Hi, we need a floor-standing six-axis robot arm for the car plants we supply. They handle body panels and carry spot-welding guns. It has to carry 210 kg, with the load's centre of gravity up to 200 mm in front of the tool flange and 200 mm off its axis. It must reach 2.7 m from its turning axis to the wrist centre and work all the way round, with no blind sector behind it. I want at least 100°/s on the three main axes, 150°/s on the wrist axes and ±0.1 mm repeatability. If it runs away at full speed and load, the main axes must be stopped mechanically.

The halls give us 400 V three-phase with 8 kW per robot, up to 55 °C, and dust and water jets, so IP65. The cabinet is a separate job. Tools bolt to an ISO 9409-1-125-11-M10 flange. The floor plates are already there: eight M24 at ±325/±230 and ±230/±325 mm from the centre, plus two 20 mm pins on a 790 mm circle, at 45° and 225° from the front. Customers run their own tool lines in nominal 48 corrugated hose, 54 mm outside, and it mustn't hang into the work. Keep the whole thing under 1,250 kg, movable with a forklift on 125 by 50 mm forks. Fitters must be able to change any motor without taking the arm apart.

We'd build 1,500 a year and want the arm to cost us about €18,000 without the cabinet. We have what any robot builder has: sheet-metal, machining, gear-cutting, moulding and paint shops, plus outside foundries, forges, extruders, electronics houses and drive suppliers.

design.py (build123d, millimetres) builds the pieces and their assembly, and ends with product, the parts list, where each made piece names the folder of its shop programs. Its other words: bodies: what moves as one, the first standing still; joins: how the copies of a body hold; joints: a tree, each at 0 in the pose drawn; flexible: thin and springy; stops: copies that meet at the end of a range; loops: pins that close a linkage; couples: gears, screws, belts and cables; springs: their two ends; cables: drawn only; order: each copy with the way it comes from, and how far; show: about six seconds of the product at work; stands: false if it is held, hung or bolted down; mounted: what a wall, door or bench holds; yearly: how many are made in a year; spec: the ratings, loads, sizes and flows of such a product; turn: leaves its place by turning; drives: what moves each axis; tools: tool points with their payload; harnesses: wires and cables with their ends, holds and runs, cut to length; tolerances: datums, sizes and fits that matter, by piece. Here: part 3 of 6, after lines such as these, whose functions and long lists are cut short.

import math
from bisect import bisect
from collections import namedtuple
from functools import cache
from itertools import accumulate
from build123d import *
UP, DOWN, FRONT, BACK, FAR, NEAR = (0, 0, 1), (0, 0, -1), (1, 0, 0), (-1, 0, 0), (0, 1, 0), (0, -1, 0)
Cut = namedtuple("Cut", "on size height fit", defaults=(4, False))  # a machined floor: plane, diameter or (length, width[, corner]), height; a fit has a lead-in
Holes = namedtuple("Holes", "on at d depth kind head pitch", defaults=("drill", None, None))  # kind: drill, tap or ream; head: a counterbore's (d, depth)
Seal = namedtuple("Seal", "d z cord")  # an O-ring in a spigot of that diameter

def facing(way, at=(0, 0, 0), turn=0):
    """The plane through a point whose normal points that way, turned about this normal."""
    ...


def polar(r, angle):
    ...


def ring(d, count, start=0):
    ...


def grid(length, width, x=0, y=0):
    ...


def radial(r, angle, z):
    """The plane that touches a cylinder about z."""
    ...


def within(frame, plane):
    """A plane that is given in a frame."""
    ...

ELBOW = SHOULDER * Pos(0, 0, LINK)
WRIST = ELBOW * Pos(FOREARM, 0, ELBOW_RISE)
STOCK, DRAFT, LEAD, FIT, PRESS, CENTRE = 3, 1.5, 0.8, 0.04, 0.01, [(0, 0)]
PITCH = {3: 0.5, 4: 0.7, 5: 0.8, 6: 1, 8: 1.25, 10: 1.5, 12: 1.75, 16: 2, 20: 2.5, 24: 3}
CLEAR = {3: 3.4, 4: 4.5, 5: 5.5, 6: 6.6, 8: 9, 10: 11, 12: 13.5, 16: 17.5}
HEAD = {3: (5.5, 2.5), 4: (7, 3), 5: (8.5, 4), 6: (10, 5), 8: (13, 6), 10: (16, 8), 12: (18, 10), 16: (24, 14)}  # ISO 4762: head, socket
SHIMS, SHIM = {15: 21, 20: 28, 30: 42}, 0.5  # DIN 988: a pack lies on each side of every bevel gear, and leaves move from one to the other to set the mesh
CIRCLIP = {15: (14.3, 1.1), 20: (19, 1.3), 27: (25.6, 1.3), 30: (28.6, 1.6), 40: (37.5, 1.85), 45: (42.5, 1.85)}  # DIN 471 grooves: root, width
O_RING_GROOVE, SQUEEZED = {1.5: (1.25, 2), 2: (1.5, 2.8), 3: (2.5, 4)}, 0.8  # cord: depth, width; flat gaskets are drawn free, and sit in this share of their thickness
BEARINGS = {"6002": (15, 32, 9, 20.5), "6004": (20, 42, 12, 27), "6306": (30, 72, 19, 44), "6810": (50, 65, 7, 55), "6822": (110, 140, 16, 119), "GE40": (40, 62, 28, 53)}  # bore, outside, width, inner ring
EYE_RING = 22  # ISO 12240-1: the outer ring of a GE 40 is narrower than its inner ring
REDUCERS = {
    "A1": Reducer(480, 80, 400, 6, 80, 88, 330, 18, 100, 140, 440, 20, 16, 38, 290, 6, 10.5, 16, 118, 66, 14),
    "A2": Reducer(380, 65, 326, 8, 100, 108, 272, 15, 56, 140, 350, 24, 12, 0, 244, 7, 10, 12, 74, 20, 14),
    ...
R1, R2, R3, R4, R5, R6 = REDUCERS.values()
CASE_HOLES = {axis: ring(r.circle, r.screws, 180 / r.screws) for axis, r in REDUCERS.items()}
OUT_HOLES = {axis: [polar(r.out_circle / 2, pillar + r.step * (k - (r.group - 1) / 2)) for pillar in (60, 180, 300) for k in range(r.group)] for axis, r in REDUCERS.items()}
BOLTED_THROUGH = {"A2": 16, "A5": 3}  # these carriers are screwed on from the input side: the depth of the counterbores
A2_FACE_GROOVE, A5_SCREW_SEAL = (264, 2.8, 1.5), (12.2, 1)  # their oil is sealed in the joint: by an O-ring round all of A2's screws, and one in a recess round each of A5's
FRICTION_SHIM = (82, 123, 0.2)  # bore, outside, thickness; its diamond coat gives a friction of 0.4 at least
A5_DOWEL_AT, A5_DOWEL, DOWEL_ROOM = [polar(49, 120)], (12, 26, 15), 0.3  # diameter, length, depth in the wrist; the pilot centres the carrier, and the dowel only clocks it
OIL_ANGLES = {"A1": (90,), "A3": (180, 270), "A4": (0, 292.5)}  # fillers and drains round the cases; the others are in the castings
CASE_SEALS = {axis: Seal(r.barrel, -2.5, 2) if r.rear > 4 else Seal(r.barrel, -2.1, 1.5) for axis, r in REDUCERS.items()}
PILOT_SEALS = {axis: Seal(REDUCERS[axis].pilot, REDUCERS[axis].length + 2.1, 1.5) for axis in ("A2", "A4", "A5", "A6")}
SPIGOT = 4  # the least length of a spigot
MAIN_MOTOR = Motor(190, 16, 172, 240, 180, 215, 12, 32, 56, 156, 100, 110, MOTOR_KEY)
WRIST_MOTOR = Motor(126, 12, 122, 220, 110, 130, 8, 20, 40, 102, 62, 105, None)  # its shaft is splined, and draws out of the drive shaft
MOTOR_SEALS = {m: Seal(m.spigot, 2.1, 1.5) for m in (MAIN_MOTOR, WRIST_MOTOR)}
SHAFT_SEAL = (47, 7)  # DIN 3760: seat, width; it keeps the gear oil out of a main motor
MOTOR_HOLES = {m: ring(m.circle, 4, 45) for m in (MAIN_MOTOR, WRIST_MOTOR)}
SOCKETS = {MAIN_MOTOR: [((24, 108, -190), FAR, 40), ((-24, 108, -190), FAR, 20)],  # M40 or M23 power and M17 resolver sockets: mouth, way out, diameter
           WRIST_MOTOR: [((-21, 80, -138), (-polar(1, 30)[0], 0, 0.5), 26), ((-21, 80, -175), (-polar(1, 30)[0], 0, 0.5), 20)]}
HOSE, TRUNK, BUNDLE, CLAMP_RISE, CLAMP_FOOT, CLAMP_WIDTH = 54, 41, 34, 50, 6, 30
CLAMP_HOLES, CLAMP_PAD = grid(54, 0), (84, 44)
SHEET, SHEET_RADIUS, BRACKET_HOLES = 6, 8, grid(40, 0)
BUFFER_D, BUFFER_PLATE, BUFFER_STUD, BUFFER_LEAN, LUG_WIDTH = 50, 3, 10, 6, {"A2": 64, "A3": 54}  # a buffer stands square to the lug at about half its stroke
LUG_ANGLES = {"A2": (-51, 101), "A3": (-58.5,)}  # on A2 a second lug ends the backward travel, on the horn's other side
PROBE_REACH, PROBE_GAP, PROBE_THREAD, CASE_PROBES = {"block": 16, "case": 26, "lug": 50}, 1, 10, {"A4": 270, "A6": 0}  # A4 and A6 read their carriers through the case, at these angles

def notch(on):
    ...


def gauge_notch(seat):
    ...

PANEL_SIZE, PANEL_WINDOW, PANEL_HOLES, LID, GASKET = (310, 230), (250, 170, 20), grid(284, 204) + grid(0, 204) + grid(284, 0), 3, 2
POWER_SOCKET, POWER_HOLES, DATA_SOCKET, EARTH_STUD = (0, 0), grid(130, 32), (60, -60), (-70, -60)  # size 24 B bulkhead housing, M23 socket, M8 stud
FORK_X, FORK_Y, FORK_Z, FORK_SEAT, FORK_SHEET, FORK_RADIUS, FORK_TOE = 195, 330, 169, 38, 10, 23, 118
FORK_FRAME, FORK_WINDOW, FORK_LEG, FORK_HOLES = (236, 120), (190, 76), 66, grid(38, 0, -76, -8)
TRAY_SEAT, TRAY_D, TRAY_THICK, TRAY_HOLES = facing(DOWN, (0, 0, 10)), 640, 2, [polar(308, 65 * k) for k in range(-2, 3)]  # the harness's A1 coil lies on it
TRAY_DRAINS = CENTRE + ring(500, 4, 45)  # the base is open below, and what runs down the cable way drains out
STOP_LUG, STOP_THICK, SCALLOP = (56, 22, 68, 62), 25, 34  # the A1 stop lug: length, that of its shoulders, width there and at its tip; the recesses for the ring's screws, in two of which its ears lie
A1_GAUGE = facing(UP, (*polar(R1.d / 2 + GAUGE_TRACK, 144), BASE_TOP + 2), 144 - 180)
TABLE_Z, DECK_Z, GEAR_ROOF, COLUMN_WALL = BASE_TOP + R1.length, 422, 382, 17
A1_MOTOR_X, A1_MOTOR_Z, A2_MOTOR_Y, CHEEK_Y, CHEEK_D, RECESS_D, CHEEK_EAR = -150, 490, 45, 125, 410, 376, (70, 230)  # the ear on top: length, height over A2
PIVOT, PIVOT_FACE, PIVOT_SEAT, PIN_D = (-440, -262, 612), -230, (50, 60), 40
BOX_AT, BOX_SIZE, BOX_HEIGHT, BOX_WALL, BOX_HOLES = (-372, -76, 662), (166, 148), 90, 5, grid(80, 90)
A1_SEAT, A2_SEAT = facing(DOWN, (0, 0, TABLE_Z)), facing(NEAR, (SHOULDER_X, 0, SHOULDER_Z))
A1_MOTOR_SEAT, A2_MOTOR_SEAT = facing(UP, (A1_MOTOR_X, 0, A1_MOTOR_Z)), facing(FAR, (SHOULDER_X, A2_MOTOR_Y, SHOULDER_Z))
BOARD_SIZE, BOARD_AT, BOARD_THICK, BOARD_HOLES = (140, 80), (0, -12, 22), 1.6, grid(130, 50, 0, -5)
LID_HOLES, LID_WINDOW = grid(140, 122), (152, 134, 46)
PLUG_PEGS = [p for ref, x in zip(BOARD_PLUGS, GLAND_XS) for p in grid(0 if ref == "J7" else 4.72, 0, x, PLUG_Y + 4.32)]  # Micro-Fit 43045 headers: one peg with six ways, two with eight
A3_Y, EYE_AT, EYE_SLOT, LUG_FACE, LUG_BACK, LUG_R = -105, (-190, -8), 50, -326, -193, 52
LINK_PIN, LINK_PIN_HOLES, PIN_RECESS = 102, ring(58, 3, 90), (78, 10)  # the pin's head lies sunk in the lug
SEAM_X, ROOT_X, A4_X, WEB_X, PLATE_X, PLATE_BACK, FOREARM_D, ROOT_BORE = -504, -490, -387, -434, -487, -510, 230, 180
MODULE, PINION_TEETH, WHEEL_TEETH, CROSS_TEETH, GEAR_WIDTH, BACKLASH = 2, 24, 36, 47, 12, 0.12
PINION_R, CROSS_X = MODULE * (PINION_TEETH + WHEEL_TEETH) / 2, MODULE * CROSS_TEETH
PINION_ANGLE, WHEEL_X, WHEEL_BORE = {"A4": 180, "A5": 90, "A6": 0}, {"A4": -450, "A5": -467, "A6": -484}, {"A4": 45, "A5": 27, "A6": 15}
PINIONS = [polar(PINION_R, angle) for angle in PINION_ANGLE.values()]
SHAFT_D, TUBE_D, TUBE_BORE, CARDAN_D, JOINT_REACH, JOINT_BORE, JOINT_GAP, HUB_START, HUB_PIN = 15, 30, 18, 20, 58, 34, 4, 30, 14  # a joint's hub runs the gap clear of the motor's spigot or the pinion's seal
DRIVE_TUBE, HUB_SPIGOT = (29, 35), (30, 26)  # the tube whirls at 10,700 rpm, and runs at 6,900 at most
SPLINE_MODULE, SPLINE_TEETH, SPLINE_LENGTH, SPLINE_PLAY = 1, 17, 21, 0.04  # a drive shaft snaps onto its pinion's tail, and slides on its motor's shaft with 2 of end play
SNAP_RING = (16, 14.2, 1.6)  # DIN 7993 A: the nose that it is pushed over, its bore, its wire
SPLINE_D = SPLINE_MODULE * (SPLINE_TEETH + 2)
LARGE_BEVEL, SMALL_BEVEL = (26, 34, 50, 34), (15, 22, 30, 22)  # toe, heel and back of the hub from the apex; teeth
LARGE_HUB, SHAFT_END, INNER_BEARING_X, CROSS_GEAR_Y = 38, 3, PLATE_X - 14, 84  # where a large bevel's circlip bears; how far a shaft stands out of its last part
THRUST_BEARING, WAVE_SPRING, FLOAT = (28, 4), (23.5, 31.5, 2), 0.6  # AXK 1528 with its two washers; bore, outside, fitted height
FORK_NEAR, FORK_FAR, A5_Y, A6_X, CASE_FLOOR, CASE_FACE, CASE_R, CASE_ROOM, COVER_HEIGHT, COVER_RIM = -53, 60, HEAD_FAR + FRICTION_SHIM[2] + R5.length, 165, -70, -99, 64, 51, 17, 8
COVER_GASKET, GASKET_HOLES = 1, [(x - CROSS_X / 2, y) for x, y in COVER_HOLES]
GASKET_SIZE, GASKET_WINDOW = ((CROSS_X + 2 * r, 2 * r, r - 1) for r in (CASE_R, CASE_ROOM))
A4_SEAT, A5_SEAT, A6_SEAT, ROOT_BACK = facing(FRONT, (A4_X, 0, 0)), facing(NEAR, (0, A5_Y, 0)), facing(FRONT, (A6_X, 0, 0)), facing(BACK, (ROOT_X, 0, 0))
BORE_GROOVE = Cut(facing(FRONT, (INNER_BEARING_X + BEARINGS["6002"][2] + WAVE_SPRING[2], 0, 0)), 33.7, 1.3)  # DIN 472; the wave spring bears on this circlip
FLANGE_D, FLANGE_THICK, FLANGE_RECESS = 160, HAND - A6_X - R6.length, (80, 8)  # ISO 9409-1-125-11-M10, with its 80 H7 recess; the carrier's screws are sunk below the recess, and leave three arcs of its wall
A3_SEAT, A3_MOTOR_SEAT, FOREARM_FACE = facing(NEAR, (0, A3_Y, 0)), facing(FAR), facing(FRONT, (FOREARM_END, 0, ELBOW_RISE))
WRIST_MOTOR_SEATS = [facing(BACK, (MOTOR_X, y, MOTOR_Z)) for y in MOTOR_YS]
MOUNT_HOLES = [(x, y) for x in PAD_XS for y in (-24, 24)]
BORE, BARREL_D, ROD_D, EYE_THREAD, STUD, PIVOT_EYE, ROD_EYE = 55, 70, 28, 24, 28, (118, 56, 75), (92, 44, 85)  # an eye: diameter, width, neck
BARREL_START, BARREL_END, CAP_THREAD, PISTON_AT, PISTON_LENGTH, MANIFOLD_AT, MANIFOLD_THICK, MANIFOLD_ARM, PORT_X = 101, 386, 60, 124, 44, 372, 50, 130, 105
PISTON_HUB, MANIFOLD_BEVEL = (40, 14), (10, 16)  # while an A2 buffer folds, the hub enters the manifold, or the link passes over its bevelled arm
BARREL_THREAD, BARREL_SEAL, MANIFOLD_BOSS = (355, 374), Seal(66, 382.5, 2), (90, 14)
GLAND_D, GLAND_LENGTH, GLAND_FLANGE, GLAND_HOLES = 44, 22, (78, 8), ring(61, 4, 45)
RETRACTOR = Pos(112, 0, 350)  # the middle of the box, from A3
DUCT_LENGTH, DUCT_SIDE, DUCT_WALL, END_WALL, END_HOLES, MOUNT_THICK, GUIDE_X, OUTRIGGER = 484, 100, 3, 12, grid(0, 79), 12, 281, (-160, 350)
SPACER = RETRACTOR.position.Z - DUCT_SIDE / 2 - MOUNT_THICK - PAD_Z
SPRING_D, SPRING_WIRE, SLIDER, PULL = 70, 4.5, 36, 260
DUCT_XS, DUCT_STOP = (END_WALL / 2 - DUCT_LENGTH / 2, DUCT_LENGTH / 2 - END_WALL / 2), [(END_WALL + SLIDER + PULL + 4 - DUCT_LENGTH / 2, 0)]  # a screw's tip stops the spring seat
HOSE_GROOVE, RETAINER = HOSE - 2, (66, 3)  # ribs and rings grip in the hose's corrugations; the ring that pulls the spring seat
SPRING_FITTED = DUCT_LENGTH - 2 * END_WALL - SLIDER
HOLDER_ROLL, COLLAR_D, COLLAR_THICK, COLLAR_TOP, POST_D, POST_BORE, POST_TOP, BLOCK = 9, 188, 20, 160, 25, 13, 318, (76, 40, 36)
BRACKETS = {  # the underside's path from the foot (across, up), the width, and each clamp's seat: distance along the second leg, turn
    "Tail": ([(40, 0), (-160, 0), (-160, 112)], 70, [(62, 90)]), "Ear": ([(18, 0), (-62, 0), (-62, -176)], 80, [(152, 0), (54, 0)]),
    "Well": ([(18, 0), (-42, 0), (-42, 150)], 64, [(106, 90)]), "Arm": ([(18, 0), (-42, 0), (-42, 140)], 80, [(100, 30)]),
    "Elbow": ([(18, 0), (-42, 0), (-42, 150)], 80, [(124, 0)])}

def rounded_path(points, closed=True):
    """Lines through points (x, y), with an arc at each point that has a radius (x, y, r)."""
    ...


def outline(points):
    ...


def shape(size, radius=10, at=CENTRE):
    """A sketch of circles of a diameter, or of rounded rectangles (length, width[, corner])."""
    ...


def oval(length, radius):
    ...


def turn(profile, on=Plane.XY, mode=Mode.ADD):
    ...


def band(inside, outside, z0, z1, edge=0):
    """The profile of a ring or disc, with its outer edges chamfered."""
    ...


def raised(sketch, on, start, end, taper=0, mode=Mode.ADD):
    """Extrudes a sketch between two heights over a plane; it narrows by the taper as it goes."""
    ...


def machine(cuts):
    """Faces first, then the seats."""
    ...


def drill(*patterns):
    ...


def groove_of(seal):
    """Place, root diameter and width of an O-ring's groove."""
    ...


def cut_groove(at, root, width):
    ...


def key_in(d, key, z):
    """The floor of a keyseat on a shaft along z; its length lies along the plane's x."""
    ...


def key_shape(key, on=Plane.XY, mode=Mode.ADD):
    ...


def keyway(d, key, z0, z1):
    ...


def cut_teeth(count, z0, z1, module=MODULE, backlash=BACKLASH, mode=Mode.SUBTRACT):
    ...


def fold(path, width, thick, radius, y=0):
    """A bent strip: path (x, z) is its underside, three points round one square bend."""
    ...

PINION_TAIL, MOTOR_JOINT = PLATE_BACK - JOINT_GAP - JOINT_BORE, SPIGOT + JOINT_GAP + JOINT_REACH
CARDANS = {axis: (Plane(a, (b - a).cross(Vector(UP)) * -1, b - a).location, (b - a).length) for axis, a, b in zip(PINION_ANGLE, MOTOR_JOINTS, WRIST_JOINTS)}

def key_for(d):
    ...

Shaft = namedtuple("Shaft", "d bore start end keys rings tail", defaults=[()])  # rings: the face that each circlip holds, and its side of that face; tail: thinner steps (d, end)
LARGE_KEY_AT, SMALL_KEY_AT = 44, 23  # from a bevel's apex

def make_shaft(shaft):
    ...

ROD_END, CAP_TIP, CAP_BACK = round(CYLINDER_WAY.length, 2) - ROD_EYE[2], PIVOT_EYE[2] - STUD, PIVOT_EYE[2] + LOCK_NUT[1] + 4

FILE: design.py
PISTON_SEAL, GLAND_SEAL = (PISTON_AT + 11.5, 45, 7), Seal(GLAND_D, -12, 3)  # the piston's groove: place, root diameter, width
CAP_PROFILE = [(0, CAP_TIP), (10.5, CAP_TIP), (EYE_THREAD / 2, CAP_TIP + 1.5), (EYE_THREAD / 2, CAP_BACK), (BARREL_D / 2 - 1, CAP_BACK), (BARREL_D / 2, CAP_BACK + 1), (BARREL_D / 2, BARREL_START),
               (CAP_THREAD / 2, BARREL_START), (CAP_THREAD / 2, BARREL_START + 16), (CAP_THREAD / 2 - 2, BARREL_START + 18), (0, BARREL_START + 18)]
CAP_GROOVES = [(BARREL_START, 57, 4), (CAP_BACK - 4, 21, 4)]
VENT = facing(BACK, (-BARREL_D / 2, 0, BARREL_START - 4.5))  # the room behind the piston breathes here
CAP_VENT = [Holes(VENT, CENTRE, 5, 7, "tap"), Holes(VENT, CENTRE, 5 - PITCH[5], 16), Holes(facing(UP, (-21, 0, BARREL_START + 18)), CENTRE, 5, 23)]
CAP_GRIP, PISTON_GRIP = (Holes(facing(DOWN, (0, 0, z)), grid(0, apart), 6, 6) for z, apart in ((CAP_BACK, 54), (PISTON_AT, 38)))  # for a pin spanner
BARREL_PILOT = (BARREL_SEAL.d - FIT) / 2
BARREL_BORE = [(BORE / 2, BARREL_END), (BORE / 2, BARREL_START + 25), (CAP_THREAD / 2 - 1, BARREL_START + 22)]
BARREL_PROFILE = [(CAP_THREAD / 2, BARREL_START), (BARREL_D / 2, BARREL_START), (BARREL_D / 2, BARREL_THREAD[1]), (BARREL_PILOT, BARREL_THREAD[1] + 2), (BARREL_PILOT, BARREL_END - 0.5), (BARREL_PILOT - 0.5, BARREL_END),
                  *BARREL_BORE, (CAP_THREAD / 2 - 1, BARREL_START + 18), (CAP_THREAD / 2, BARREL_START + 18)]
GUIDE_GROOVES = [(PISTON_AT + z, BORE - 3, 5.6) for z in (3, 21.5)]  # ISO 10766; two guide rings keep the piston off the bore
ROD_SHOULDER = PISTON_AT + PISTON_LENGTH
PISTON_FACE = ROD_SHOULDER - PISTON_HUB[1]
PISTON_THREAD, PISTON_FLOOR = ROD_SHOULDER - STUD - 3, PISTON_AT + 7  # the hole is blind, so no oil passes the thread
PISTON_PROFILE = [*band(0, BORE - 0.6, PISTON_AT, PISTON_FACE, 1)[:-1], (PISTON_HUB[0] / 2, PISTON_FACE), (PISTON_HUB[0] / 2, ROD_SHOULDER), (EYE_THREAD / 2, ROD_SHOULDER), (EYE_THREAD / 2, PISTON_THREAD),
                  (EYE_THREAD / 2 - 1, PISTON_THREAD), (EYE_THREAD / 2 - 1, PISTON_FLOOR), (0, PISTON_FLOOR)]
ROD_PROFILE = [(0, ROD_SHOULDER - STUD), (10.5, ROD_SHOULDER - STUD), (EYE_THREAD / 2, ROD_SHOULDER - STUD + 1.5), (EYE_THREAD / 2, ROD_SHOULDER), *band(0, ROD_D, ROD_SHOULDER, ROD_END, 0.5)[1:-1],
               (EYE_THREAD / 2, ROD_END), (EYE_THREAD / 2, ROD_END + STUD - 1.5), (10.5, ROD_END + STUD), (0, ROD_END + STUD)]
ROD_GROOVES = [(ROD_SHOULDER - 4, 21, 4), (ROD_END, 21, 4)]
ROD_FLATS = [Cut(facing(way, (0, 0, ROD_END - 17)).offset(12), (44, 22, 10)) for way in (NEAR, FAR)]  # for a spanner; they never reach the gland
GLAND_PROFILE = [(18, -GLAND_LENGTH), (GLAND_D / 2 - 1, -GLAND_LENGTH), ((GLAND_D - FIT) / 2, 1.5 - GLAND_LENGTH), ((GLAND_D - FIT) / 2, 0), (GLAND_FLANGE[0] / 2, 0), (GLAND_FLANGE[0] / 2, GLAND_FLANGE[1]),
                 (ROD_D / 2 + FIT, GLAND_FLANGE[1]), (ROD_D / 2 + FIT, 6 - GLAND_LENGTH), (18, 6 - GLAND_LENGTH)]
GLAND_DRILLED = Holes(facing(UP, (0, 0, GLAND_FLANGE[1])), GLAND_HOLES, CLEAR[8], 9)
PIN_SHOULDER = PIVOT_FACE - PIVOT[1] - BEARINGS["GE40"][2] / 2
PIN_END = PIN_SHOULDER + BEARINGS["GE40"][2] + 7
PIVOT_PIN = [*band(0, PIVOT_SEAT[0] + 2 * FIT, 1 - PIVOT_SEAT[1], PIN_SHOULDER, 1)[:-1], ((PIN_D + PRESS) / 2, PIN_SHOULDER), ((PIN_D + PRESS) / 2, PIN_END - 1), (PIN_D / 2 - 1, PIN_END), (0, PIN_END)]
PIN_GROOVE = (PIN_END - 7, *CIRCLIP[PIN_D])
EYE_CAP = band(0, BEARINGS["GE40"][1] - FIT, 0, 8, 1)  # it closes the pivot eye
LINK_PIN_PROFILE = [(0, -LINK_PIN), (PIN_D / 2 - 1, -LINK_PIN), (PIN_D / 2 - PRESS, 1 - LINK_PIN), (PIN_D / 2 - PRESS, 0), (37, 0), (37, 5), (36, 6), (0, 6)]
EYE_SPACER = band(PIN_D + 0.2, 48, 0, (EYE_SLOT - BEARINGS["GE40"][2] - 0.6) / 2, 0.5)  # the slot is left as cast, so the pair is faced to suit it; one size is drawn
LINK_PIN_DRILLED = Holes(facing(UP, (0, 0, 6)), LINK_PIN_HOLES, CLEAR[6], 7)


def make_turned(profile, grooves=(), holes=()):
    with BuildPart() as part:
        turn(profile)
        for groove in grooves:
            cut_groove(*groove)
        if holes:
            drill(*holes)
    return part.part


def make_cylinder_cap():
    return make_turned(CAP_PROFILE, CAP_GROOVES, [*CAP_VENT, CAP_GRIP])


def make_cylinder_barrel():
    return make_turned(BARREL_PROFILE, [groove_of(BARREL_SEAL)])


def make_piston():
    return make_turned(PISTON_PROFILE, [PISTON_SEAL, *GUIDE_GROOVES], [PISTON_GRIP])


def make_piston_rod():
    with BuildPart() as part:
        add(make_turned(ROD_PROFILE, ROD_GROOVES))
        machine(ROD_FLATS)
    return part.part


def make_rod_gland():
    return make_turned(GLAND_PROFILE, [groove_of(GLAND_SEAL)], [GLAND_DRILLED])


def make_pivot_pin():
    return make_turned(PIVOT_PIN, [PIN_GROOVE])


def make_eye_spacer():
    return make_turned(EYE_SPACER)


def make_link_pin():
    return make_turned(LINK_PIN_PROFILE, holes=[LINK_PIN_DRILLED])


# ---------------------------------------------------------------- Sheet, plate and the hose package

def fork_blank(hand):
    """A frame on a bent foot; its foot points to -x, and the base's middle lies toward -hand y."""
    height, y = FORK_Z - FORK_SEAT, hand * FORK_HOLES[0][1]
    with BuildPart() as part:
        fold([(-FORK_TOE, 0), (0, 0), (0, height)], FORK_LEG, FORK_SHEET, FORK_RADIUS, y)
        raised(outline([(y - FORK_LEG / 2, 38), (y + FORK_LEG / 2, 38), (y + 82, 76), (y - 82, 76)]), Plane.YZ, -FORK_SHEET, 0)
        raised(shape(FORK_FRAME, 10, [(0, height)]), Plane.YZ, -FORK_SHEET, 0)
        raised(shape(FORK_WINDOW, 6, [(0, height)]), Plane.YZ, -FORK_SHEET, 0, mode=Mode.SUBTRACT)
    return part.part


def fork_holes(hand):
    return Holes(facing(UP, (0, 0, FORK_SHEET)), [(x, hand * y) for x, y in FORK_HOLES], CLEAR[16], FORK_SHEET + 1)


def make_fork_pocket(hand):
    with BuildPart() as part:
        add(fork_blank(hand))
        drill(fork_holes(hand))
    return part.part


def make_left_fork_pocket():
    return make_fork_pocket(1)


def make_right_fork_pocket():
    return make_fork_pocket(-1)


def make_fork_gusset():
    """Two stiffen each pocket's bend: 55 MPa with the robot on two pockets"""
    return make_flat(outline([(-FORK_SHEET, FORK_SHEET, FORK_RADIUS), (-FORK_SHEET, 84), (-FORK_SHEET - 8, 84), (-100, FORK_SHEET + 8), (-100, FORK_SHEET)]), SHEET)


def clamp_seats(name):
    """The planes on a bracket's second leg that its clamps stand on."""
    (_, (x, _), (_, end)), _, seats = BRACKETS[name]
    return [facing(BACK, (x - SHEET * (end < 0), 0, math.copysign(along, end)), angle) for along, angle in seats]


def make_bracket(name):
    path, width, _ = BRACKETS[name]
    with BuildPart() as part:
        fold(path, width, SHEET, SHEET_RADIUS)
        fillet(part.edges().filter_by(Axis.Z).group_by(Axis.X)[-1] + part.edges().filter_by(Axis.X).group_by(Axis.Z)[-(path[2][1] > 0)], 8)
        raised(shape(CLEAR[8], at=[p[::-1] for p in BRACKET_HOLES]), Plane.XY, 0, SHEET, mode=Mode.SUBTRACT)
        for seat in clamp_seats(name):
            raised(shape(CLEAR[8], at=CLAMP_HOLES), seat, 0, -SHEET, mode=Mode.SUBTRACT)
    return part.part


def make_tail_bracket():
    return make_bracket("Tail")


def make_ear_bracket():
    return make_bracket("Ear")


def make_well_bracket():
    return make_bracket("Well")


def make_arm_bracket():
    return make_bracket("Arm")


def make_elbow_bracket():
    return make_bracket("Elbow")


def make_flat(sketch, thick, *openings):
    with BuildPart() as part:
        extrude(sketch, thick)
        for opening in openings:
            extrude(opening, thick, mode=Mode.SUBTRACT)
    return part.part


def make_connector_panel():
    return make_flat(shape(PANEL_SIZE), LID, shape(CLEAR[6], at=PANEL_HOLES), shape((112, 35), 3, [POWER_SOCKET]), shape(CLEAR[4], at=POWER_HOLES), shape(25.5, at=[DATA_SOCKET]), shape(CLEAR[8], at=[EARTH_STUD]))


def make_panel_gasket():
    return make_flat(shape(PANEL_SIZE), GASKET, shape(CLEAR[6], at=PANEL_HOLES), shape(PANEL_WINDOW))


def make_cover_gasket():
    return make_flat(shape(GASKET_SIZE), COVER_GASKET, shape(CLEAR[5], at=GASKET_HOLES), shape(GASKET_WINDOW))


def make_harness_tray():
    return make_flat(shape(TRAY_D), TRAY_THICK, shape(CLEAR[6], at=TRAY_HOLES), shape(10, at=TRAY_DRAINS))


def make_converter_lid():
    return make_flat(shape(BOX_SIZE), LID, shape(CLEAR[5], at=LID_HOLES))


def make_lid_gasket():
    return make_flat(shape(BOX_SIZE), GASKET, shape(CLEAR[5], at=LID_HOLES), shape(LID_WINDOW))


def make_converter_board():
    return make_flat(shape(BOARD_SIZE, 3), BOARD_THICK, shape(3.2, at=BOARD_HOLES), shape(3, at=PLUG_PEGS))


MOUNT_SEATS = [facing(UP, (x, y, MOUNT_THICK)) for x, y in (*grid(2 * GUIDE_X, 0), OUTRIGGER)]
DUCT_SCREWS = [(x, y) for x in DUCT_XS for _, y in END_HOLES]
MOUNT_DRILLED = {"box": Holes(facing(UP, (0, 0, MOUNT_THICK)), DUCT_SCREWS, 6, 14, "tap"),
                 "clamps": Holes(facing(UP, (0, 0, MOUNT_THICK)), [(seat.origin.X + x, seat.origin.Y) for seat in MOUNT_SEATS for x, _ in CLAMP_HOLES] + DUCT_STOP, 8, 15, "tap"),
                 "arm": Holes(facing(UP, (0, 0, MOUNT_THICK)), [(x - RETRACTOR.position.X, y) for x, y in MOUNT_HOLES], CLEAR[8], 13, head=(15, 8.5))}


def mount_outline():
    end, half, (x, y) = GUIDE_X + 38, DUCT_SIDE / 2, OUTRIGGER
    return outline([(-end, -24, 8), (-250, -half, 10), (250, -half, 10), (end, -24, 8), (end, 24, 8), (250, half, 10), (x + 22, half, 20), (x + 22, y - 44, 10), (x + 44, y - 22, 8), (x + 44, y + 22, 8),
                    (x - 44, y + 22, 8), (x - 44, y - 22, 8), (x - 22, y - 44, 10), (x - 22, half, 20), (-250, half, 10), (-end, 24, 8)])


def make_retractor_mount():
    with BuildPart() as part:
        add(make_flat(mount_outline(), MOUNT_THICK))
        drill(*MOUNT_DRILLED.values())
    return part.part


DUCT_DRILLED = [Holes(facing(way).offset(DUCT_SIDE / 2), at, CLEAR[d], 4) for way, at, d in ((UP, DUCT_SCREWS, 6), (DOWN, DUCT_SCREWS, 6), (DOWN, DUCT_STOP, 8))]
END_SIDE = DUCT_SIDE - 2 * DUCT_WALL
END_DRILLED = [Holes(facing(way, (0, 0, END_WALL / 2)).offset(END_SIDE / 2), [p[::-1] for p in END_HOLES], CLEAR[6], END_SIDE / 2 + 1) for way in (FAR, NEAR)]


def make_retractor_box():
    with BuildPart() as part:
        raised(shape((DUCT_SIDE, DUCT_SIDE), 5), Plane.YZ, -DUCT_LENGTH / 2, DUCT_LENGTH / 2)
        raised(shape((END_SIDE, END_SIDE), 5 - DUCT_WALL), Plane.YZ, -DUCT_LENGTH / 2, DUCT_LENGTH / 2, mode=Mode.SUBTRACT)
        drill(*DUCT_DRILLED)
    return part.part


def end_wall_blank():
    return make_flat(shape((END_SIDE - 0.6, END_SIDE), 3), END_WALL, shape(HOSE + 4))


def make_end_wall():
    with BuildPart() as part:
        add(end_wall_blank())
        drill(*END_DRILLED)
    return part.part


SEAT_RING = [(RETAINER[0] / 2, 0), *band(HOSE + 1, END_SIDE - 0.8, 0, SLIDER, 1)[1:], (HOSE / 2 + 0.5, RETAINER[1]), (RETAINER[0] / 2, RETAINER[1])]
SPACER_PROFILE = band(CLEAR[8], 24, 0, SPACER, 0.5)


def make_spring_seat():
    return make_turned(SEAT_RING)


def make_mount_spacer():
    return make_turned(SPACER_PROFILE)


def make_retractor_spring():
    return make_turned(band(SPRING_D - 2 * SPRING_WIRE, SPRING_D, 0, SPRING_FITTED))


COLLAR_JAW = (40, COLLAR_D / 2 + 4)  # half the width of the lug, and the height of its screw
COLLAR_SLIT = [(-16, 72), (-16, COLLAR_JAW[1] + 12), (-COLLAR_JAW[0] - 6, COLLAR_JAW[1] + 12)]  # 4 wide
COLLAR_DRILLED = {"post": Holes(facing(FAR, (0, COLLAR_TOP, COLLAR_THICK / 2)), CENTRE, 12, 26, "tap"),
                  "clear": Holes(facing(BACK, (-COLLAR_JAW[0], COLLAR_JAW[1], COLLAR_THICK / 2)), CENTRE, CLEAR[8], 24), "screw": Holes(facing(BACK, (-COLLAR_JAW[0], COLLAR_JAW[1], COLLAR_THICK / 2)), CENTRE, 8, 43, "tap")}
COLLAR_BORE = Cut(facing(UP, (0, 0, -0.5)), FLANGE_D + FIT, COLLAR_THICK + 0.5, True)


def collar_blank():
    half, neck = COLLAR_JAW
    with BuildPart() as part:
        extrude(shape(COLLAR_D), COLLAR_THICK)
        extrude(outline([(-half, 76), (half, 76), (half, neck + 24, 8), (18, COLLAR_TOP, 3), (-18, COLLAR_TOP, 3), (-half, neck + 24, 8)]), COLLAR_THICK)
        extrude(shape(FLANGE_D - 3), COLLAR_THICK, mode=Mode.SUBTRACT)
    return part.part


def make_holder_collar():
    with BuildPart() as part:
        add(collar_blank())
        machine([COLLAR_BORE])
        (x, y0), (_, y1), (end, _) = COLLAR_SLIT
        extrude(outline([(x - 2, y0), (x + 2, y0), (x + 2, y1 + 2, 2), (end, y1 + 2), (end, y1 - 2), (x - 2, y1 - 2)]), COLLAR_THICK, mode=Mode.SUBTRACT)
        drill(*COLLAR_DRILLED.values())
    return part.part


POST_PROFILE = band(POST_BORE, POST_D, 0, POST_TOP - COLLAR_TOP, 0.5)  # one long screw clamps block and post to the collar: 56 N m of grip against the hose's 17
BLOCK_SEAT = facing(FAR, (0, BLOCK[1] / 2, BLOCK[2] / 2))
BLOCK_DRILLED = {"clamp": Holes(BLOCK_SEAT, CLAMP_HOLES, 8, 16, "tap"), "post": Holes(facing(UP, (0, 0, BLOCK[2])), CENTRE, CLEAR[12], BLOCK[2] + 1, head=(20, 13))}


def make_holder_post():
    return make_turned(POST_PROFILE)


def make_holder_block():
    with BuildPart() as part:
        Box(*BLOCK, align=(Align.CENTER, Align.CENTER, Align.MIN))
        drill(*BLOCK_DRILLED.values())
    return part.part


# ---------------------------------------------------------------- Bought reducers, to catalogue sizes

def decks(r):
    """Along a reducer: its back, both ends of the pin ring, its front."""
    span = r.rear + r.front
    return -r.rear, round(0.3 * span) - r.rear, r.front - round(0.36 * span), r.front


def spur_stage(axis):
    """Both ends of the crankshafts' gears. A2 has them at the output end, well past the motor's shaft and set screw."""
    r = REDUCERS[axis]
    back, _, high, _ = decks(r)
    start = high + 1 if axis == "A2" else back - 1 - r.gear
    return start, start + r.gear


def pillars(r, grow=0):
    """The three posts of the carrier, through which its screws run."""
    half, circle = r.step * (r.group - 1) / 2, r.out_circle / 2
    with BuildSketch() as sketch:
        for angle in (60, 180, 300):
            SlotArc(Edge.make_three_point_arc(*(polar(circle, angle + k * half) for k in (-1, 0, 1))), 1.5 * r.out_screw + 2 * grow)
    return sketch.sketch


def case_holes(axis):
    r = REDUCERS[axis]
    if axis == "A2":
        return Holes(facing(DOWN), CASE_HOLES[axis], r.screw, 26, "tap")
    return Holes(facing(UP, (0, 0, r.flange)), CASE_HOLES[axis], CLEAR[r.screw], r.flange, head=(HEAD[r.screw][0] + 2, r.sink) if r.sink else None)


def carrier_holes(axis):
    r = REDUCERS[axis]
    if axis in BOLTED_THROUGH:
        return Holes(facing(DOWN, (0, 0, -r.rear)), OUT_HOLES[axis], CLEAR[r.out_screw], r.rear + r.length, head=(HEAD[r.out_screw][0] + 0.5, BOLTED_THROUGH[axis]))
    return Holes(facing(UP, (0, 0, r.length)), OUT_HOLES[axis], r.out_screw, 2 * r.out_screw, "tap")


def case_ports(axis):
    """The oil plugs' holes in a case's flange."""
    r = REDUCERS[axis]
    return [Holes(radial(r.d / 2, angle, min(decks(r)[2] - 6, r.flange - 12)), CENTRE, 12, 18, "tap", (20, 5), 1.5) for angle in OIL_ANGLES.get(axis, ())]


def probe_port(axis):
    """A cartridge's hole, between the front main bearing and the output seal."""
    r = REDUCERS[axis]
    sink = (r.d - r.carrier) / 2 - PROBE_REACH["case"] - PROBE_GAP
    return Holes(radial(r.d / 2, CASE_PROBES[axis], r.front - r.race), CENTRE, 8, sink + PROBE_THREAD + 2, "tap", (11, sink))


CASE_NOTCHES = {"A1": notch(within(A1_SEAT.location.inverse(), gauge_notch(A1_GAUGE).on)), "A2": notch(radial(R2.d / 2, LUG_ANGLES["A2"][0], 31.4)), "A3": notch(radial(R3.d / 2, LUG_ANGLES["A3"][0], 37.4))}


def make_reducer_case(axis):
    r = REDUCERS[axis]
    (back, low, high, front), seat, spigot = decks(r), r.carrier / 2 + r.race, (r.barrel - FIT) / 2
    back = min(back, -SPIGOT)
    nose = [(r.d / 2, r.flange - 1.5), (r.d / 2 - 1.5, r.flange), *([(spigot, r.flange), (spigot, front - 1), (spigot - 1, front)] if front > r.flange else [])]
    with BuildPart() as part:
        turn([(seat, back), (spigot - 0.5, back), (spigot, back + 0.5), (spigot, 0), (r.d / 2, 0), *nose, (seat, front), (seat, high), (seat - r.race / 3, high), (seat - r.race / 3, low), (seat, low)])
        raised(shape(r.race * 0.6, at=ring(2 * seat - r.race / 1.5, 24)), Plane.XY, low + 0.5, high - 0.5)  # the pin ring
        cut_groove(*groove_of(CASE_SEALS[axis]))
        drill(case_holes(axis), *case_ports(axis))
        for port in case_ports(axis):  # the oil's way to the pin ring
            raised(shape(6), port.on, 0, r.carrier / 2 - r.d / 2, mode=Mode.SUBTRACT)
        if axis in CASE_PROBES:
            drill(probe_port(axis))
            raised(shape(3.5), probe_port(axis).on, 0, r.carrier / 2 - r.d / 2, mode=Mode.SUBTRACT)
        if axis in CASE_NOTCHES:
            drill(CASE_NOTCHES[axis])
        if axis == "A1":
            extrude([Pos(0, 0, r.flange) * Rot(0, 0, 360 * (k + 0.5) / r.screws) * Pos(r.circle / 2, 0) * oval(40, SCALLOP / 2).face() for k in range(r.screws)], -r.sink, mode=Mode.SUBTRACT)
    return part.part


def make_reducer_carrier(axis):
    r = REDUCERS[axis]
    (back, low, high, _), spigot = decks(r), (r.pilot - FIT) / 2
    bore = r.bore + (0 if axis == "A1" else 2 * FIT)
    mouth = 0 if axis in ("A2", "A3") else bore / 2
    with BuildPart() as part:
        turn(band(bore, r.carrier, back, low))
        turn([(mouth, high), (r.carrier / 2, high), (r.carrier / 2, r.length), (spigot, r.length), (spigot, r.length + SPIGOT - 0.5), (spigot - 0.5, r.length + SPIGOT), (mouth, r.length + SPIGOT)])
        raised(pillars(r), Plane.XY, low, high)
        raised(shape(r.crank / 3, at=ring(2 * r.crank, 3)), Plane.XY, back, max(high, spur_stage(axis)[1]) + 8, mode=Mode.SUBTRACT)
        if axis == "A1":  # the seat of the centre gear's lower bearing, relieved under its inner ring
            _, seat, width, land = BEARINGS["6822"]
            raised(shape(seat), Plane.XY, back, back + width, mode=Mode.SUBTRACT)
            raised(shape(land + 8), Plane.XY, back, back + width + 1, mode=Mode.SUBTRACT)
        if axis == "A2":  # the face seal's groove, and room for the spur stage
            d, width, depth = A2_FACE_GROOVE
            turn(band(d - width, d + width, r.length - depth, r.length), mode=Mode.SUBTRACT)
            raised(shape(2 * (r.crank - r.sun) + 3, at=ring(2 * r.crank, 3)) + shape(r.bore), Plane.XY, high, spur_stage(axis)[1] + 2, mode=Mode.SUBTRACT)
        if axis == "A5":
            drill(Holes(facing(UP, (0, 0, r.length)), A5_DOWEL_AT, A5_DOWEL[0] + DOWEL_ROOM, A5_DOWEL[1] - A5_DOWEL[2] + 1))
            raised(shape(A5_SCREW_SEAL[0], at=OUT_HOLES[axis]), Plane.XY, r.length, r.length - A5_SCREW_SEAL[1], mode=Mode.SUBTRACT)
        if axis in CASE_PROBES:
            drill(notch(probe_port(axis).on.offset((r.carrier - r.d) / 2)))
        if axis in PILOT_SEALS:
            cut_groove(*groove_of(PILOT_SEALS[axis]))
        drill(carrier_holes(axis))
    return part.part


def make_main_bearing(axis):
    r = REDUCERS[axis]
    return make_turned(band(r.carrier, r.carrier + 2 * r.race - FIT, 0, 1.2 * r.race, 0.5))


def make_output_seal(axis):
    r = REDUCERS[axis]
    shaft, seat, back = r.carrier / 2, r.carrier / 2 + r.race, r.front - 0.6 * r.race
    return make_turned([(shaft + 1, back), (seat, back), (seat, r.front), (shaft + 1, r.front), (shaft - r.race / 8, (back + r.front) / 2)])  # the lip is drawn free


def make_cycloid_disc(axis):
    r = REDUCERS[axis]
    _, low, high, _ = decks(r)
    d = r.carrier + 0.6 * r.race
    return make_flat(shape(d), (high - low) / 2 - 0.5, shape(d / 9, at=ring(d + d / 9 - r.race / 2, 23)), pillars(r, 1), shape(r.bore + 4), shape(r.crank / 2, at=ring(2 * r.crank, 3)))


def make_crankshaft(axis):
    r = REDUCERS[axis]
    back, low, high, _ = decks(r)
    with BuildPart() as part:
        turn(band(0, r.crank / 3, back - 1, max(high, spur_stage(axis)[1]) + 8))
        turn(band(0, r.crank / 2, low, high))
        turn(band(0, 2 * (r.crank - r.sun) - 1, *spur_stage(axis), 0.5))
    return part.part


CENTRE_GEAR, A1_PINION = 252, 47


def make_centre_gear():
    """It runs clear of the cable tube on two ball bearings, one in the carrier and one in the column."""
    (hub, _, width, land), bore = BEARINGS["6822"], R1.bore + 2
    low, step, high = -R1.rear, -R1.rear - R1.gear - 3, TABLE_Z - GEAR_ROOF
    with BuildPart() as part:
        turn(band(bore, hub + PRESS, high - width, low + width, 0.5))
        turn(band(bore, land - 1, high, low))
        turn(band(bore, 2 * R1.sun, step, low - 1))
        turn(band(bore, CENTRE_GEAR, step - R1.gear, step))
    return part.part


GEAR_LOCK = Holes(facing(NEAR, (0, -24, 30)), CENTRE, 8, 9, "tap")  # a set screw beside the key


def make_input_gear(axis):
    """The sleeve on a main motor's shaft; z from the motor's flange."""
    r, m = REDUCERS[axis], MAIN_MOTOR
    end, d = {"A1": (A1_MOTOR_Z - TABLE_Z - r.rear - r.gear - 3, A1_PINION), "A2": (A2_MOTOR_Y + spur_stage(axis)[1], 2 * r.sun), "A3": (-A3_Y - r.rear - 1, 2 * r.sun)}[axis]
    with BuildPart() as part:
        turn(band(m.shaft, 48, 6, m.reach))
        turn(band(0, d, m.reach, end, 0.5))
        keyway(m.shaft, m.key, 6, m.reach)
        drill(GEAR_LOCK)
    return part.part


A4_WHEEL = WHEEL_X["A4"] - A4_X
SHOULDERS = {"A4": (A4_WHEEL + GEAR_WIDTH, A4_WHEEL + GEAR_WIDTH + 6), "A5": (R5.length + SPIGOT + 0.5, A5_Y - LARGE_BEVEL[2]), "A6": (CROSS_X + SMALL_BEVEL[2] - A6_X, -R6.rear - 2)}  # behind the gears
SUN_SHAFTS = {"A4": Shaft(R4.bore, TUBE_D + 4, A4_WHEEL - 4, R4.length, [A4_WHEEL + 6], [(A4_WHEEL, -1)]),
              "A5": Shaft(R5.bore, 0, -R5.rear - 2, A5_Y - LARGE_HUB + 4, [A5_Y - LARGE_KEY_AT], [(A5_Y - LARGE_HUB, 1)]),
              "A6": Shaft(R6.bore, 0, CROSS_X + SMALL_BEVEL[0] - SHAFT_END - A6_X, R6.length, [CROSS_X + SMALL_KEY_AT - A6_X], [(CROSS_X + SMALL_BEVEL[0] - A6_X, -1)])}


def make_input_shaft(axis):
    """A wrist reducer's sun shaft, with the seat for its wheel or bevel gear."""
    r, bore = REDUCERS[axis], SUN_SHAFTS[axis].bore
    with BuildPart() as part:
        add(make_shaft(SUN_SHAFTS[axis]))
        turn(band(bore, 2 * r.sun, -r.rear - 1 - r.gear, -r.rear - 0.1))
        turn(band(bore, r.bore + 3, decks(r)[1] + 0.1, decks(r)[1] + 3))
        turn(band(bore, r.bore + 5, *SHOULDERS[axis]))
    return part.part


def make_bevel(size, bore):
    """A mitre gear with its apex at the origin; the teeth are drawn up to the pitch cone only."""
    toe, heel, back, teeth = size
    gap = lambda z: Plane((z, 0, z), (1, 0, -1), (1, 0, 1)) * outline([(-z / 11, -z / 36), (z / 20, -z / 14), (z / 20, z / 14), (-z / 11, z / 36)]).outer_wire()
    seat = bore / 2
    hub, room = (LARGE_HUB + SHIM, SHIMS[TUBE_D] / 2 + 0.5) if size == LARGE_BEVEL else (toe + SHIM, SHIMS[SHAFT_D] / 2 + 0.5)
    recess = [(seat, hub), (room, hub), (room, toe)]  # it takes the front shims, and the small pair nests in the large one
    with BuildPart() as part:
        turn([*recess, (toe - 0.3, toe), (heel - 0.3, heel), (heel - 4, heel + 3.7), (heel - 4, back - 2), (bore / 2 + 3, back - 2), (bore / 2 + 3, back - SHIM), (seat, back - SHIM)])
        cutter = Solid.make_loft([gap(toe - 4), gap(heel + 1)])
        add([Rot(0, 0, 360 * k / teeth) * cutter for k in range(teeth)], mode=Mode.SUBTRACT)
        keyway(bore, key_for(bore), toe, back)
    return part.part

# ---------------------------------------------------------------- Bought servomotors

def make_motor_housing(m):
    half, notch, cap = m.body / 2, polar(m.circle / 2, 45)[0] - HEAD[m.screw][0] / 2 - 2, 22
    corner = [(half, notch - 5, 4), (notch + 4, notch - 3, 3), (notch - 3, notch + 4, 3), (notch - 5, half, 4)]
    with BuildPart() as part:
        raised(shape((m.square, m.square), m.square / 8), Plane.XY, 0, -m.plate)
        raised(outline([(c * x - s * y, s * x + c * y, r) for c, s in ((1, 0), (0, 1), (-1, 0), (0, -1)) for x, y, r in corner]), Plane.XY, -m.plate, cap - m.length)
        raised(shape((0.8 * m.body, 0.8 * m.body), m.body / 4), Plane.XY, cap - m.length, -m.length, 6)
        turn(band(0, m.spigot - FIT, -1, SPIGOT, 0.5))
        cut_groove(*groove_of(MOTOR_SEALS[m]))
        for z in (-34, -40 - m.stack):  # the seams of the end shields
            raised(shape((m.square, m.square)) - shape((m.body - 3, m.body - 3)), Plane.XY, z, z - 2, mode=Mode.SUBTRACT)
        if m == WRIST_MOTOR:  # ribs along the stator's frame
            raised(shape(8, at=[p for across in (0, 36) for p in grid(across, m.body + 4) + grid(m.body + 4, across)]), Plane.XY, -35, -41 - m.stack, mode=Mode.SUBTRACT)
        for mouth, way, d in SOCKETS[m]:
            on = Plane(mouth, z_dir=way)
            raised(shape(d), on, 0, -24)
            foot = on.origin - on.z_dir * 24
            raised(shape((d + 4, d + 4), 5, [(foot.X, foot.Z)]), Plane.XZ, 2 - half, -max(half + 4, foot.Y + d / 2 + 1) if way != FAR else -half - 4)
        race, rear = m.shaft + 2, -40 - m.stack
        turn([(0, 4), (m.shaft / 2 + 0.5, 4), (m.shaft / 2 + 0.5, -6), (race, -6), (race, -24), (m.stator / 2, -24), (m.stator / 2, rear), (race, rear), (race, rear - 14),
              (0.4 * m.stator, rear - 14), (0.4 * m.stator, rear - 44), (26, rear - 44), (26, 4 - m.length), (0, 4 - m.length)], mode=Mode.SUBTRACT)
        raised(shape(CLEAR[m.screw], at=MOTOR_HOLES[m]), Plane.XY, 0, -m.plate, mode=Mode.SUBTRACT)
        if m == MAIN_MOTOR:
            turn(band(0, SHAFT_SEAL[0], SPIGOT - SHAFT_SEAL[1], SPIGOT), mode=Mode.SUBTRACT)
    return part.part


def make_motor_stator(m):
    with BuildPart() as part:
        turn(band(m.rotor + 2, m.stator, -32 - m.stack, -32))
        turn(band(m.rotor + 10, m.stator - 14, -39 - m.stack, -25, 3))  # end windings
    return part.part


def make_motor_rotor(m):
    with BuildPart() as part:
        turn(band(0, m.shaft, 8 - m.length, m.reach, 0.5))
        turn(band(0, m.shaft + 8, -39.9 - m.stack, -20.1))
        turn(band(0, m.rotor, -32 - m.stack, -32))
        if m.key:
            key_shape(m.key, key_in(m.shaft, m.key, m.reach - m.key[2] / 2 - 5))
        else:
            cut_groove(SPIGOT + 1, SPLINE_D, m.reach)
            cut_teeth(SPLINE_TEETH, SPIGOT + 2, m.reach + 1, SPLINE_MODULE, SPLINE_PLAY)
    return part.part


def make_motor_bearing(m):
    return make_turned(band(m.shaft + FIT, 2 * m.shaft + 4, -14, 0, 0.5))


def make_motor_brake(m):
    return make_turned(band(m.shaft + 1, 0.8 * m.stator, -84 - m.stack, -54 - m.stack, 1), [(-66 - m.stack, 0.8 * m.stator - 16, 3)])


def make_motor_resolver(m):
    return make_turned(band(m.shaft + 0.6, 52, -108 - m.stack, -86 - m.stack, 1))


# ---------------------------------------------------------------- Other bought parts

@cache
def make_screw(d, length):
    head, socket = HEAD[d]
    with BuildPart() as part:
        turn([(0, -length), (d / 2 - 0.4, -length), (d / 2, 0.4 - length), (d / 2, 0), (head / 2, 0), (head / 2, 0.9 * d), (head / 2 - 0.1 * d, d), (0, d)])
        raised(outline(ring(socket / math.cos(math.pi / 6), 6)), Plane.XY, d, 0.45 * d, mode=Mode.SUBTRACT)
    return part.part


def make_set_screw(d):
    with BuildPart() as part:
        turn(band(0, d, -8, 0, 0.6))
        raised(outline(ring(0.58 * d, 6)), Plane.XY, 0, -4, mode=Mode.SUBTRACT)
    return part.part


def make_buffer(size):
    """A tube between two end plates; the key's socket vents it."""
    r, tube, top = BUFFER_D / 2, BUFFER_D / 2 - 1, size.length - BUFFER_PLATE
    with BuildPart() as part:
        turn([(0, -BUFFER_STUD), (5, -BUFFER_STUD), (5, 0), (r, 0), (r, BUFFER_PLATE), (tube, BUFFER_PLATE), (tube, top), (r, top), (r, size.length), (4, size.length),
              (4, top), (tube - size.wall, top), (tube - size.wall, BUFFER_PLATE), (0, BUFFER_PLATE)])
        raised(outline(ring(11.5, 6)), Plane.XY, top, size.length, mode=Mode.SUBTRACT)
    return part.part


def make_cartridge(reach):
    """The pin is drawn at rest, clear of its track."""
    with BuildPart() as part:
        turn([(0, -reach), (1.5, 1.5 - reach), (1.5, -PROBE_THREAD), (4, -PROBE_THREAD), (4, 0), (5, 0), (5, 8), (0, 8)])
        raised(outline(ring(12.7, 6)), Plane.XY, 8, 14)
    return part.part


def make_o_ring(bore, cord):
    with BuildPart() as part:
        Torus((bore + cord) / 2, cord / 2)
    return part.part


def make_spigot_ring(seal):
    return make_o_ring(groove_of(seal)[1], seal.cord)


def make_lip_seal(shaft, seat, width):
    """DIN 3760; the lip is drawn free."""
    return make_turned([(shaft / 2 + 1, 0), (seat / 2, 0), (seat / 2, width), (shaft / 2 + 1, width), (shaft / 2 - (seat - shaft) / 16, width / 2)])


def make_nut(d, flats, height):
    return make_flat(outline(ring(flats / math.cos(math.pi / 6), 6)), height, shape(d))


def make_ring(inside, outside, width):
    return make_turned(band(inside, outside, 0, width))


def make_inner_ring(name):
    bore, _, width, middle = BEARINGS[name]
    return make_turned([(bore / 2, 0.6), (bore / 2 + 0.6, 0), (middle / 2, 0), (middle / 2, width), (bore / 2 + 0.6, width), (bore / 2, width - 0.6)])


def make_outer_ring(name):
    """Balls and shields are one solid with it"""
    _, outside, width, middle = BEARINGS[name]
    inside, land = (middle + 0.1) / 2, (middle + outside) / 4
    return make_turned([(inside, 0.3), (land, 0.3), *band(2 * land, outside, 0, width, 0.3), (land, width - 0.3), (inside, width - 0.3)])


def make_eye_ring():
    """Its sphere is drawn as a cylinder"""
    _, outside, width, middle = BEARINGS["GE40"]
    return make_turned(band(middle + 0.1, outside, (width - EYE_RING) / 2, (width + EYE_RING) / 2, 0.3))


def make_bore_circlip():
    d = BORE_GROOVE.size
    return make_flat(shape(d), BORE_GROOVE.height - 0.1, shape(d - 6.4), shape((d, d / 5), 0.5, [(-d / 2, 0)]))


def make_circlip(d):
    root, width = CIRCLIP[d]
    return make_flat(shape(1.2 * root + 3), width - 0.1, shape(root), shape((root, root / 5), 0.5, [(-root / 2, 0)]))


def make_guide_ring():
    _, root, width = GUIDE_GROOVES[0]
    return make_flat(shape(BORE - 0.06), width - 0.1, shape(root), shape((BORE, 2), 0.5, [(-BORE / 2, 0)]))


def make_friction_shim():
    bore, outside, thick = FRICTION_SHIM
    return make_flat(shape(outside), thick, shape(bore), shape(A5_SCREW_SEAL[0], at=OUT_HOLES["A5"] + A5_DOWEL_AT))


def make_wave_spring():
    """Three waves, drawn a little into both seats; its nested turns are one solid"""
    (bore, outside, height), thick = WAVE_SPRING, 0.8
    lift = lambda angle: (height - thick) / 2 + ((height - thick) / 2 + 0.1) * polar(1, 3 * angle)[1]
    with BuildPart() as part:
        add(Solid.make_loft([Rot(0, 0, angle) * (Plane.XZ * rounded_path(band(bore, outside, lift(angle), lift(angle) + thick))) for angle in range(5, 360, 10)]))
    return part.part


def make_key(key):
    with BuildPart() as part:
        key_shape(key)
    return part.part


BELL_R, RACE_R, JOINT_BALLS = 20, 12, ring(25, 6)


def joint_bell(bore):
    """A constant-velocity joint's outer race, with its hub to -z. The cage is left out, so the tracks are drawn wider than the balls"""
    with BuildPart() as part:
        Sphere(BELL_R)
        split(bisect_by=Plane.XY.offset(9), keep=Keep.BOTTOM)
        turn([(bore / 2, -JOINT_REACH), (16, -JOINT_REACH), (17, 1 - JOINT_REACH), (17, 0), (0, 0), (0, JOINT_BORE - JOINT_REACH), (bore / 2, JOINT_BORE - JOINT_REACH)])
        Sphere(RACE_R + FIT, mode=Mode.SUBTRACT)
        raised(shape(20), Plane.XY, 0, 9, mode=Mode.SUBTRACT)
        raised(shape(7.6, at=JOINT_BALLS), Plane.XY, -7, 9, mode=Mode.SUBTRACT)
    return part.part


def make_joint_socket():
    crest, floor = SPLINE_D / 2 - 1.9 * SPLINE_MODULE, JOINT_BORE - JOINT_REACH
    with BuildPart() as part:
        add(joint_bell(SPLINE_D + 0.2))
        cut_teeth(SPLINE_TEETH, -JOINT_REACH, floor, SPLINE_MODULE, 0, Mode.ADD)
        turn([(0, -JOINT_REACH), (crest + 5, -JOINT_REACH), (crest, 5 - JOINT_REACH), (crest, floor), (0, floor)], mode=Mode.SUBTRACT)
    return part.part


def make_splined_socket():
    """The snap ring opens behind its teeth, whose sloping ends let go at a firm pull."""
    r = SPLINE_D / 2 + 0.4
    with BuildPart() as part:
        add(make_joint_socket())
        turn([(0, 0), (r, 0), (r, -3), (r - 3, -6), (0, -6)], Plane.XY.offset(JOINT_BORE - JOINT_REACH), Mode.SUBTRACT)
    return part.part


def make_snap_ring():
    _, bore, wire = SNAP_RING
    with BuildPart() as part:
        with BuildSketch(Plane.XZ), Locations(((bore + wire) / 2, wire / 2)):
            Circle(wire / 2)
        revolve(axis=Axis.Z, revolution_arc=300)
    return part.part


def make_joint_boot():
    hub = DRIVE_TUBE[1] / 2
    inside = [(BELL_R + FIT, -3), (BELL_R + FIT, 10), (BELL_R - 2, 14), (BELL_R, 18), (hub, 22), (hub, HUB_START)]
    return make_turned(inside + [(r + 1.5, z) for r, z in inside[::-1]])


def make_joint_ball():
    rim, spigot, end = DRIVE_TUBE[1] / 2, HUB_SPIGOT[0] / 2, HUB_START + HUB_SPIGOT[1]
    with BuildPart() as part:
        Sphere(RACE_R)
        with Locations(*JOINT_BALLS):
            Sphere(3.5)
        turn([(0, 0), (6.5, 0), (6.5, 16), (rim, 26), (rim, HUB_START), (spigot, HUB_START), (spigot, end - 1), (spigot - 1, end), (0, end)])
        raised(shape(6, at=[(0, HUB_START + HUB_PIN)]), Plane.YZ, -16, 16, mode=Mode.SUBTRACT)
    return part.part


def make_plug(d):
    """DIN 908."""
    with BuildPart() as part:
        turn([(0, -12), (d / 2, -12), (d / 2, 0), (d / 2 + 2.5, 0), (d / 2 + 2.5, 3), (0, 3)])
        raised(outline(ring(0.58 * d, 6)), Plane.XY, 3, -4, mode=Mode.SUBTRACT)
    return part.part


def make_accumulator():
    return make_turned([(4, -12), (9, -12), (9, 0), (19, 0), (19, 14), (66, 18, 58), (66, 170, 58), (15, 174), (15, 186), (0, 186), (0, 163), (55, 160, 47), (55, 28, 47), (4, 25)])


def make_fitting(thread, length, flats, d, height):
    """A screw-in fitting with a hexagon."""
    with BuildPart() as part:
        turn([(0, -length), (thread / 2, -length), (thread / 2, 0), (d / 2, 0), (d / 2, height - 1), (d / 2 - 1, height), (0, height)])
        extrude(outline(ring(flats / math.cos(math.pi / 6), 6)), 0.4 * flats)
    return part.part


def make_gauge():
    with BuildPart() as part:
        turn([(0, -12), (6, -12), (6, 0), (10, 0), (10, 8), (31.5, 8, 2), (31.5, 34, 2), (28, 34), (28, 32), (0, 32)])
        extrude([Rot(0, 0, 45 + 33.75 * k) * Pos(23, 0, 32) * shape((6, 1.2), 0.2).face() for k in range(9)], -0.4, mode=Mode.SUBTRACT)  # a tick every 50 bar
        raised(outline([(-6, -2.5), (20, 0), (-6, 2.5)]), facing(UP, turn=214), 32, 33)
    return part.part


def make_bellows():
    folds = [(24 if k % 2 else 46, 18 + 4 * k, 7) for k in range(14)]  # radius, height, width of the wall
    path = [(GLAND_FLANGE[0] / 2 + 1.6, 0.5, 2), (GLAND_FLANGE[0] / 2 + 1.6, 9, 2), *folds, (23.5, 73, 2), (23.5, 90, 2)]  # the cuff is stretched over the gland
    return make_turned([(r, z) for r, z, _ in path] + [(r - wall, z) for r, z, wall in path[::-1]])


def make_clamp(bore, play=0.5, rib=None):
    """A hinged system holder: a rib grips a corrugated hose, a smooth bore lets it slide."""
    with BuildPart() as part:
        raised(shape((76, 36), 6), Plane.XY, 0, CLAMP_FOOT)
        raised(shape((CLAMP_WIDTH - 4, 34), 3), Plane.XY, CLAMP_FOOT, CLAMP_RISE)
        raised(shape((CLAMP_WIDTH - 8, bore + 46), 8), Plane.XY, CLAMP_RISE - 12, CLAMP_RISE + 12)
        raised(shape(10, at=grid(0, bore + 32)), Plane.XY, CLAMP_RISE, CLAMP_RISE + 18)
        turn(band(0, bore + 24, -CLAMP_WIDTH / 2, CLAMP_WIDTH / 2, 3), facing(FRONT, (0, 0, CLAMP_RISE)))
        raised(shape(bore + play, at=[(0, CLAMP_RISE)]), Plane.YZ, -20, 20, mode=Mode.SUBTRACT)
        if rib:
            turn(band(rib, bore + 4, -1, 1), facing(FRONT, (0, 0, CLAMP_RISE)))
        raised(shape(bore + 8, at=[(0, CLAMP_RISE)]), Plane.YZ, 5, 20, mode=Mode.SUBTRACT)  # takes an end sleeve
        raised(shape(CLEAR[8], at=CLAMP_HOLES), Plane.XY, 0, CLAMP_FOOT, mode=Mode.SUBTRACT)
    return part.part


def make_wear_ring():
    return make_turned([(HOSE_GROOVE / 2, -16), (34, -16), (39, 0, 30), (34, 16), (HOSE_GROOVE / 2, 16)])


def make_hose_end():
    return make_turned([(HOSE / 2 + 0.25, 5), (HOSE / 2 + 4, 5), (HOSE / 2 + 4, CLAMP_WIDTH / 2), (35, CLAMP_WIDTH / 2), (35, 36), (40, 40), (40, 56, 3), (20, 56), (20, 50), (HOSE / 2 + 0.25, 50)])


def make_cable_gland():
    with BuildPart() as part:
        turn([(3.6, -8), (6, -8), (6, 5.5), (8.3, 5.5), (8.3, 17), (6, 22), (3.6, 22)])
        add(make_nut(8, 15, 3.5))
    return part.part


def make_power_socket():
    with BuildPart() as part:
        add(make_flat(shape((140, 44), 4), 5, shape(CLEAR[4], at=POWER_HOLES)))
        raised(shape((118, 43), 4), Plane.XY, 5, 29)
        raised(shape((108, 33), 3), Plane.XY, 0, -16)
        raised(shape((110, 35), 3), Plane.XY, 29, 15, mode=Mode.SUBTRACT)
    return part.part


def make_data_socket():
    return make_turned([(0, -16), (12.5, -16), (12.5, 0), (16, 0), (16, 4), (11.5, 4), (11.5, 22), (10, 22), (10, 10), (0, 10)])


# ---------------------------------------------------------------- Places

def motor_frame(at, shaft, sockets):
    return Plane(at, Vector(sockets).cross(Vector(shaft)), shaft).location


def up(frame, z):
    return frame * Pos(0, 0, z)


def point(frame, at=(0, 0, 0)):
    return [round(v, 3) for v in (frame * Pos(*at)).position]


def heading(frame, way=UP):
    return [round(v, 6) for v in (frame * Pos(*way)).position - frame.position]


FLIP = Rot(180, 0, 0)
GEAR = {"A1": A1_SEAT.location, "A2": A2_SEAT.location, "A3": ELBOW * A3_SEAT.location, "A4": WRIST * A4_SEAT.location, "A5": WRIST * A5_SEAT.location, "A6": WRIST * A6_SEAT.location}
MAIN_MOTORS = [motor_frame(A1_MOTOR_SEAT.origin, DOWN, FAR), motor_frame(A2_MOTOR_SEAT.origin, NEAR, BACK), motor_frame(ELBOW.position, NEAR, FRONT)]
WRIST_MOTORS = [ELBOW * motor_frame(seat.origin, FRONT, DOWN) for seat in WRIST_MOTOR_SEATS]
NESTED = WRIST * facing(FRONT, turn=180 / WHEEL_TEETH).location
CENTRE_BEARINGS = [Pos(0, 0, z) for z in (TABLE_Z + R1.rear - BEARINGS["6822"][2], GEAR_ROOF)]
PINION_AT = [WRIST * facing(FRONT, (0, y, z)).location for y, z in PINIONS]
CROSS_AT = [WRIST * facing(NEAR, (x, 0, 0)).location for x in (0, CROSS_X)]
CUPS, SPLINED_CUPS = [up(frame, MOTOR_JOINT) for frame in WRIST_MOTORS], [up(frame, PINION_TAIL + JOINT_BORE - JOINT_REACH) * FLIP for frame in PINION_AT]
SHAFT_LOCKS = [frame * GEAR_LOCK.on.location for frame in MAIN_MOTORS]
BALLS = [place for frame, length in CARDANS.values() for place in (frame, up(frame, length) * FLIP)]
COVER_AT, CAP_AT, FLANGE_AT = WRIST * facing(NEAR, (0, CASE_FACE - SQUEEZED * COVER_GASKET, 0)).location, GEAR["A5"] * FLIP, up(GEAR["A6"], R6.length)
LUG_AT = up(GEAR["A1"], R1.flange - R1.sink)
